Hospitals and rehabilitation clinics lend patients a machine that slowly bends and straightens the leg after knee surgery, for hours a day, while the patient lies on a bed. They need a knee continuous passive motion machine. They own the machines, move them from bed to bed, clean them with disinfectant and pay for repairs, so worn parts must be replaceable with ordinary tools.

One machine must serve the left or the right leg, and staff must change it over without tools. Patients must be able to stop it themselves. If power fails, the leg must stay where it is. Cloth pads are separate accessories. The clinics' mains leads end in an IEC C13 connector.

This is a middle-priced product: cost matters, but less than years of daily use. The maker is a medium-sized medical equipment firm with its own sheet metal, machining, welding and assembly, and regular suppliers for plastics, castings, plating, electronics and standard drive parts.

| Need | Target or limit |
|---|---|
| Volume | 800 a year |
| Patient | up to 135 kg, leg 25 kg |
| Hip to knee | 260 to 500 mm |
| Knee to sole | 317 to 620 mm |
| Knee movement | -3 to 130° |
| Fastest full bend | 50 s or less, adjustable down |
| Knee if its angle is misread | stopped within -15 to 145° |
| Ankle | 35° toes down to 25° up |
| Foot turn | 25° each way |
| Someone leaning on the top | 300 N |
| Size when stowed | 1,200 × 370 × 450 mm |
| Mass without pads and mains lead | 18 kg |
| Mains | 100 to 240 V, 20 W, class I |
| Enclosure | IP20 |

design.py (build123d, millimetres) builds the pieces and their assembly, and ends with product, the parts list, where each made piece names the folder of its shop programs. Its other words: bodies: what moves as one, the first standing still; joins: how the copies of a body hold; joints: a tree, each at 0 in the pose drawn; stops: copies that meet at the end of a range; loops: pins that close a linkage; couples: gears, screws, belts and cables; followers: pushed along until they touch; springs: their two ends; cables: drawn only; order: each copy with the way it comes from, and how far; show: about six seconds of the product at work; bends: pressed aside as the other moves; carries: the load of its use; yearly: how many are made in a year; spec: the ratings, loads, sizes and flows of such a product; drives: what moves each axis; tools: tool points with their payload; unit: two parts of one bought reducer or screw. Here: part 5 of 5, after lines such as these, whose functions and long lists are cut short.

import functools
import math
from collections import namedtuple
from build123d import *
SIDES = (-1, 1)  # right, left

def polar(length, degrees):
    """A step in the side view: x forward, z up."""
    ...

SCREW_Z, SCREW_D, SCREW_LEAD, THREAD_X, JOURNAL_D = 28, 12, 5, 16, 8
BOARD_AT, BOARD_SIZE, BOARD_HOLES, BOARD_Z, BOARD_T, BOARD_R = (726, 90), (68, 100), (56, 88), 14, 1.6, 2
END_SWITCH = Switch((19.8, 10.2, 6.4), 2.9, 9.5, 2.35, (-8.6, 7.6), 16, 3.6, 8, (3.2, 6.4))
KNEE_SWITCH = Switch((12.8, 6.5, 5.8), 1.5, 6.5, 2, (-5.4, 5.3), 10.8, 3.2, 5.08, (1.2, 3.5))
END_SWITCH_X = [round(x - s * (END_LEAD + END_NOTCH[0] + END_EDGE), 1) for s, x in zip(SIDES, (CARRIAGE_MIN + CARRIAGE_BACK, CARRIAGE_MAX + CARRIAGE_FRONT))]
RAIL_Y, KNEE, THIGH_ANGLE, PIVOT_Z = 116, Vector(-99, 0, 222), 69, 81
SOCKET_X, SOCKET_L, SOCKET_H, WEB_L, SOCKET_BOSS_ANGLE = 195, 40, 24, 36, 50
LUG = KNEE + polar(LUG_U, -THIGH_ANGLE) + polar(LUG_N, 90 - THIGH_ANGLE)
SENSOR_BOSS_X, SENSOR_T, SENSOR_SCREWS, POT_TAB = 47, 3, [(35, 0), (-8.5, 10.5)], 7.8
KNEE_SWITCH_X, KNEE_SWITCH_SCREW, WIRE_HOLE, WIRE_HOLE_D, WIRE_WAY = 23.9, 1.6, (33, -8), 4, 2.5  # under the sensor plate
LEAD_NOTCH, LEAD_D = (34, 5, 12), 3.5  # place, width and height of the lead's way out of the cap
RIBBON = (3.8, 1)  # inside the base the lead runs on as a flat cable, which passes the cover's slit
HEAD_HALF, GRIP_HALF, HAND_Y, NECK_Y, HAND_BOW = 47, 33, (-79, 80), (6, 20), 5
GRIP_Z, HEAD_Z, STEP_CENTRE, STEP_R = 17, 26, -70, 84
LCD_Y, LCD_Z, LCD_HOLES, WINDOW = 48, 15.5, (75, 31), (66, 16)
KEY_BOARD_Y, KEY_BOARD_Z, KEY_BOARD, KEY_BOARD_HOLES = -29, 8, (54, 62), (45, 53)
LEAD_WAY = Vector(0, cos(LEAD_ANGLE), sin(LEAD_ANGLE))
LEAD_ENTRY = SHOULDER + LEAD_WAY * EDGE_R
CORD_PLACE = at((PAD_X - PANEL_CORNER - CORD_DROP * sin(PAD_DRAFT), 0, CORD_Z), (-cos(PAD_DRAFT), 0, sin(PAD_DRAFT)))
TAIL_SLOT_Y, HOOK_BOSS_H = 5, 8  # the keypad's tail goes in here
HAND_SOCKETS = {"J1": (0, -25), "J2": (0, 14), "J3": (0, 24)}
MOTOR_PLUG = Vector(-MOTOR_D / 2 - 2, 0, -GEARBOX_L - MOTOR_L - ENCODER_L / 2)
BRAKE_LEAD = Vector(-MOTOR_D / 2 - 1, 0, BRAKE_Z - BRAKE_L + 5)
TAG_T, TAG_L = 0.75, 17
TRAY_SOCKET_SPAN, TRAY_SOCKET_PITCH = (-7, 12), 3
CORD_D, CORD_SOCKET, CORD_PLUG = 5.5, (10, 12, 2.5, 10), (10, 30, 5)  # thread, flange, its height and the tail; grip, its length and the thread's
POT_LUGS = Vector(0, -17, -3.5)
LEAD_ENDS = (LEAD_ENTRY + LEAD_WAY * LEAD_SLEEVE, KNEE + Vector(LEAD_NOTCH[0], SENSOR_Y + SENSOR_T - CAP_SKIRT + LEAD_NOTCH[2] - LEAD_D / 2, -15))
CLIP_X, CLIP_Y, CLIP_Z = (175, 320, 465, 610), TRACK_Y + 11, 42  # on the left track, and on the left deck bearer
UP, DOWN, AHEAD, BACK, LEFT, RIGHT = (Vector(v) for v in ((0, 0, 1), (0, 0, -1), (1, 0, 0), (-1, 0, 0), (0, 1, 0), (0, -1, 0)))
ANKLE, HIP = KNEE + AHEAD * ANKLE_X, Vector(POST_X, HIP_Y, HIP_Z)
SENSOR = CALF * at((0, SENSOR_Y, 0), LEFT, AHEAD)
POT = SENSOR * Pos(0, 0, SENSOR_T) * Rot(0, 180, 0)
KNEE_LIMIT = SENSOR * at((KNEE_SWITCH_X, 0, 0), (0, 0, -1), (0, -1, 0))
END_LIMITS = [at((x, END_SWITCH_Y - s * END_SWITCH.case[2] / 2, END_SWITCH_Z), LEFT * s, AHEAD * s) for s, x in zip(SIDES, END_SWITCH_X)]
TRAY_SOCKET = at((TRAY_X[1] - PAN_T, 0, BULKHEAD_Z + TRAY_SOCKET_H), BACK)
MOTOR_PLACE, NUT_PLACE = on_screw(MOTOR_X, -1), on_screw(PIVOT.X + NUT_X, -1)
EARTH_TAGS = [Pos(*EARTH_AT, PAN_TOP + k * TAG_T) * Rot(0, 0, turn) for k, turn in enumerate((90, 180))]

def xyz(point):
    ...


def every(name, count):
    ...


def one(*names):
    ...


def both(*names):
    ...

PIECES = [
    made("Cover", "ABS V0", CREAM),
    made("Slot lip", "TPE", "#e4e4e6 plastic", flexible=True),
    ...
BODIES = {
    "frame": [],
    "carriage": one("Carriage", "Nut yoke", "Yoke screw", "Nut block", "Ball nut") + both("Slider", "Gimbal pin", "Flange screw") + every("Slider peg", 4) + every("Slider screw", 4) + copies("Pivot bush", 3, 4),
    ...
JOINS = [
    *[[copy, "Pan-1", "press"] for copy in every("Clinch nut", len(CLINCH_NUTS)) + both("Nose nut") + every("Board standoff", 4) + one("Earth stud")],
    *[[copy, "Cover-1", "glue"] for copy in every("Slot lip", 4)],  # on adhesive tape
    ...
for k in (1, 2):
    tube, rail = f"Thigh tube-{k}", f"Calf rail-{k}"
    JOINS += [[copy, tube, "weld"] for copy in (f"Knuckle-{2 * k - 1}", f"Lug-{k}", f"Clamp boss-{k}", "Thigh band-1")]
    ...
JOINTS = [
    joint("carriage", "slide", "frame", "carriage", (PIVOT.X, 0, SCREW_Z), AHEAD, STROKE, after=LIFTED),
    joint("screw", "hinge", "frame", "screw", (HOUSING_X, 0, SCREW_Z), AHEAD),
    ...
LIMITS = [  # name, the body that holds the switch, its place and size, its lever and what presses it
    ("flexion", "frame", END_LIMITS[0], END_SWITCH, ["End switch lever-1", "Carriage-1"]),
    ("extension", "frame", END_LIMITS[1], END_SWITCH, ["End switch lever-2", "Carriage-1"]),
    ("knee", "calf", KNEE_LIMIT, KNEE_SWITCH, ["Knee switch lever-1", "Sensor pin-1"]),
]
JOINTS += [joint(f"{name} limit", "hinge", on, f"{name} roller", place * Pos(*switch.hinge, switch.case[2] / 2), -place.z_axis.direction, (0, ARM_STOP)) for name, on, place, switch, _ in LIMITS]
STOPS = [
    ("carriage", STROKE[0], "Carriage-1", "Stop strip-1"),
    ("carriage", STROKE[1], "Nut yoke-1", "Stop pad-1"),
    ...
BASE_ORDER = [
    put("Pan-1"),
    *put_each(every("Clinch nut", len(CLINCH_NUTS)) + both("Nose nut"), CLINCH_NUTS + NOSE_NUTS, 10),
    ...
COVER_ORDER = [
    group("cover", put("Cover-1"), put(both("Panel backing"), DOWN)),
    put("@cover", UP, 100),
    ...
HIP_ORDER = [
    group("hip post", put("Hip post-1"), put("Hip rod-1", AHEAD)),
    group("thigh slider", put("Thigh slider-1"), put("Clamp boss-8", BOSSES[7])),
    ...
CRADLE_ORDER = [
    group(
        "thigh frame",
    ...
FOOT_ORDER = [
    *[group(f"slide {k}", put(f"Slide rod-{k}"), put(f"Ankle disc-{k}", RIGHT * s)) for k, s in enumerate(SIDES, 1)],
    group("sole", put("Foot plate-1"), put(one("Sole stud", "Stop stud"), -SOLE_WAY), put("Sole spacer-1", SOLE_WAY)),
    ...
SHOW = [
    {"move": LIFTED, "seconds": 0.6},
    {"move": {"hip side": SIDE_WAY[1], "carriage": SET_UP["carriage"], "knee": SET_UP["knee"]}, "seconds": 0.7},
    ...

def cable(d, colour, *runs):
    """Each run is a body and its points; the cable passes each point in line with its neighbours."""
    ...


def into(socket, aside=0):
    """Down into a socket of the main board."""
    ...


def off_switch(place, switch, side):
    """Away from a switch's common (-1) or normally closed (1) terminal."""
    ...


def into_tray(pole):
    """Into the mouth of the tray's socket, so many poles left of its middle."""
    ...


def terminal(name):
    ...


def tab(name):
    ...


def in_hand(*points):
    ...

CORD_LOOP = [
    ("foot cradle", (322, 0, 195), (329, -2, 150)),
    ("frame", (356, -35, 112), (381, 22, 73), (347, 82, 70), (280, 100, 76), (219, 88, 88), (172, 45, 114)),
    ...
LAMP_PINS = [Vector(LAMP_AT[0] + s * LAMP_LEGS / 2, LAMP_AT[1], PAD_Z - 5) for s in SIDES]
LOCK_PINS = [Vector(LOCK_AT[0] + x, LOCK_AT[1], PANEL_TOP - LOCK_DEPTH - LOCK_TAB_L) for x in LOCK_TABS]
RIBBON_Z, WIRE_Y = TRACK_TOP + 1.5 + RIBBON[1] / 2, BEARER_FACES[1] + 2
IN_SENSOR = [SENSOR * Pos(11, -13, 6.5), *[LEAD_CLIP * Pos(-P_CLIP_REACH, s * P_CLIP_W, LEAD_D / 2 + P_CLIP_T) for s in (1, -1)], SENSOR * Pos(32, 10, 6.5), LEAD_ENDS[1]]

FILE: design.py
def end_wire(k, side, pole):
    """From an end switch along the bearer and over the bulkhead to a pole of J6, counted from its middle."""
    clips = [(x, WIRE_Y, CLIP_Z + 0.6 * side) for x in (END_SWITCH_X[0] + 30, CLIP_X[0] - 12, *CLIP_X)] if k == 0 else []
    return cable(1, "grey", ("frame", *off_switch(END_LIMITS[k], END_SWITCH, side), *clips, (641, 60 + pole, 48), (660, 72 + pole, 49), (685, 100 + pole, 47), *into("J6", pole)))


def knee_wire(side, *onward):
    """From the knee switch up through the sensor plate."""
    x, y = WIRE_HOLE
    return cable(1, "black", ("calf", *off_switch(KNEE_LIMIT, KNEE_SWITCH, side), *[SENSOR * Pos(x + 0.6 * side, y, z) for z in (-2, SENSOR_T + 2)], SENSOR * Pos(24, -10.5 + 0.6 * side, 6.5), *onward))


CABLES = [
    cable(2.4, "brown", ("frame", *tab("L"), (772, -76, 32), (769, -75, 42), (763, -73, 45), *terminal("L"))),
    cable(2.4, "blue", ("frame", *tab("N"), (775, -70, 39), (771, -67, 47), (763, -65, 48), *terminal("N"))),
    cable(2.4, "green", ("frame", *tab("PE"), (771, -52, 23), (769, -64, 13), *[EARTH_TAGS[0] * Pos(TAG_L + x, 0, 2.2) for x in (5, 0)])),
    cable(2.4, "green", ("frame", *[EARTH_TAGS[1] * Pos(TAG_L + x, 0, 2.2) for x in (0, 4)], (742, -97, 20), (745, -96, 37), (754, -88, 45), *terminal("PE"))),
    *[cable(2.2, colour, ("frame", *terminal(name)[::-1], (x - 22, y + 3, 49), (x - 6, y + 24, 53), (x, 0, 53), (x + 1, 32, 49), *into(pin))) for name, colour, pin, x, y in (("0 V", "black", "J1.2", 712, -65), ("12 V", "red", "J1.1", 707, -57))],
    cable(4, "grey", ("frame", *[MOTOR_PLACE * Pos(MOTOR_PLUG + BACK * x) for x in (0, 4)], (787, 35, 34), (768, 38, 44), (748, 42, 45), *into("J2"))),
    cable(2.4, "red", ("frame", *[MOTOR_PLACE * Pos(BRAKE_LEAD + BACK * x) for x in (0, 4)], (804, 42, 33), (782, 56, 42), (763, 60, 42), *into("J5"))),
    cable(LEAD_D, "black", ("frame", LEAD_ENDS[0], LEAD_ENTRY - LEAD_WAY * 7)),
    cable(RIBBON[1], "grey", ("frame", LEAD_ENTRY - LEAD_WAY * 7, (131, 139, 52), (144, 133, 48), *[(x, CLIP_Y, RIBBON_Z) for x in (CLIP_X[0] - 12, *CLIP_X, CLIP_X[-1] + 12)], (645, 129, 49), (684, 122, 48), *into("J3"))),
    cable(LEAD_D, "black", ("calf", POT * Pos(POT_LUGS), *IN_SENSOR)),
    knee_wire(-1, *IN_SENSOR),
    knee_wire(1, SENSOR * Pos(12, -15.5, 6.5), POT * Pos(POT_LUGS - Vector(5, 0))),
    *[end_wire(*wire) for wire in ((0, -1, 1), (0, 1, 3), (1, -1, -1), (1, 1, -3))],
    cable(
        CORD_D,
        "black",
        in_hand((0, KEY_BOARD_Y + HAND_SOCKETS["J1"][1], KEY_BOARD_Z - 6), (0, -64, -1), (0, HAND_Y[0] + 6, 0), (0, HAND_Y[0] - 22, 0)),
        *CORD_LOOP,
        ("frame", *[CORD_PLACE * Pos(0, 0, CORD_SOCKET[2] + CORD_PLUG[1] * k) for k in (1.1, 0.5)]),
    ),
    # The panel's leads lie in loops on the tray, long enough to be plugged in with the panel lifted
    cable(3, "grey", ("frame", *[CORD_PLACE * Pos(0, 0, -CORD_SOCKET[3] - z) for z in (0, 5)], (602, -12, 55), (612, -32, 52), (630, -32, 52), (638, -10, 54), *into_tray(0))),
    *[cable(1.1, colour, ("frame", pin, pin + Vector(-2, 0, -4), (618, s * 13, 60 - k), (606, s * 10, 55 - k), (620, s * (8 + k), 50), *into_tray(s * (1.2 + k / 2)))) for s, pins in zip(SIDES, (LAMP_PINS, LOCK_PINS)) for k, (pin, colour) in enumerate(zip(pins, ("black", "red")))],
    cable(4, "grey", ("frame", *[TRAY_SOCKET * Pos(0, 0, TRAY_SOCKET_SPAN[0] - z) for z in (0, 3)], (688, 13, 55), (690, 42, 54), (694, 78, 48), *into("J4"))),
    cable(1, "grey", in_hand((0, KEY_BOARD_Y + HAND_SOCKETS["J2"][1], KEY_BOARD_Z - 6), (0, -8, -6), (0, 20, -2), (0, 48, 6), (0, 60, 9), (0, LCD_Y + LCD_HOLES[1] / 2, LCD_Z - BOARD_T))),  # ribbon to the display
    cable(0.3, "grey", in_hand((0, TAIL_SLOT_Y, GRIP_Z), (0, TAIL_SLOT_Y, KEY_BOARD_Z), (0, TAIL_SLOT_Y - 3, KEY_BOARD_Z - 3), (0, KEY_BOARD_Y + HAND_SOCKETS["J3"][1], KEY_BOARD_Z - 3))),  # the keypad's tail
]

product = {
    "name": "Knee continuous passive motion machine",
    "yearly": 800,
    "pieces": {name: entry for piece in PIECES for name, entry in piece.items()},
    "bodies": BODIES,
    "joins": JOINS,
    "joints": JOINTS,
    "stops": [{"joint": name, "at": round(value, 2), "between": pair} for name, value, *pair in STOPS],
    "loops": [{"between": ["thigh", "struts"], "at": xyz(LUG), "axis": xyz(LEFT)}],
    "couples": [{"follows": "screw", "drive": "carriage", "ratio": -360 / SCREW_LEAD, "between": one("Ball screw", "Ball nut"), "unit": True}],
    "followers": [{"joint": f"{name} limit", "between": pair, "toward": -1} for name, *_, pair in LIMITS],
    "drives": [{"joint": "carriage", "by": one("Gear motor", "Motor shaft"), "rated": 1000, "peak": 1250, "speed": 14, "brake": True}],  # at 2 A, and at the straight leg's overload trip of 2.5 A
    "tools": [{"on": "Calf bow-1", "at": xyz(KNEE + AHEAD * SOCKET_X), "payload_kg": 25}],  # the leg is spread over band, calf pad and foot plate
    "carries": [{"on": one("Thigh band"), "newtons": 150}, {"on": both("Calf rail"), "newtons": 70}, {"on": one("Foot cradle"), "newtons": 25}],
    "bends": [[lip, "Carriage-1"] for lip in every("Slot lip", 4)],
    "springs": [{"copy": "Coiled lead-1", "from": ["frame", xyz(LEAD_ENDS[0])], "to": ["calf", xyz(LEAD_ENDS[1])]}],
    "cables": CABLES,
    "order": BASE_ORDER + HIP_ORDER + COVER_ORDER + CRADLE_ORDER + FOOT_ORDER,
    "show": SHOW,
    "spec": {"size": [1090, 330, None], "grams": 15000, "volts": 230, "watts": 20, "ip": 20, "loads": [{"on": "Hip post-1", "newtons": 520, "way": xyz(polar(1, 192)), "at": xyz(HIP)}]},  # that leg's thrust on the hip, when straight
}
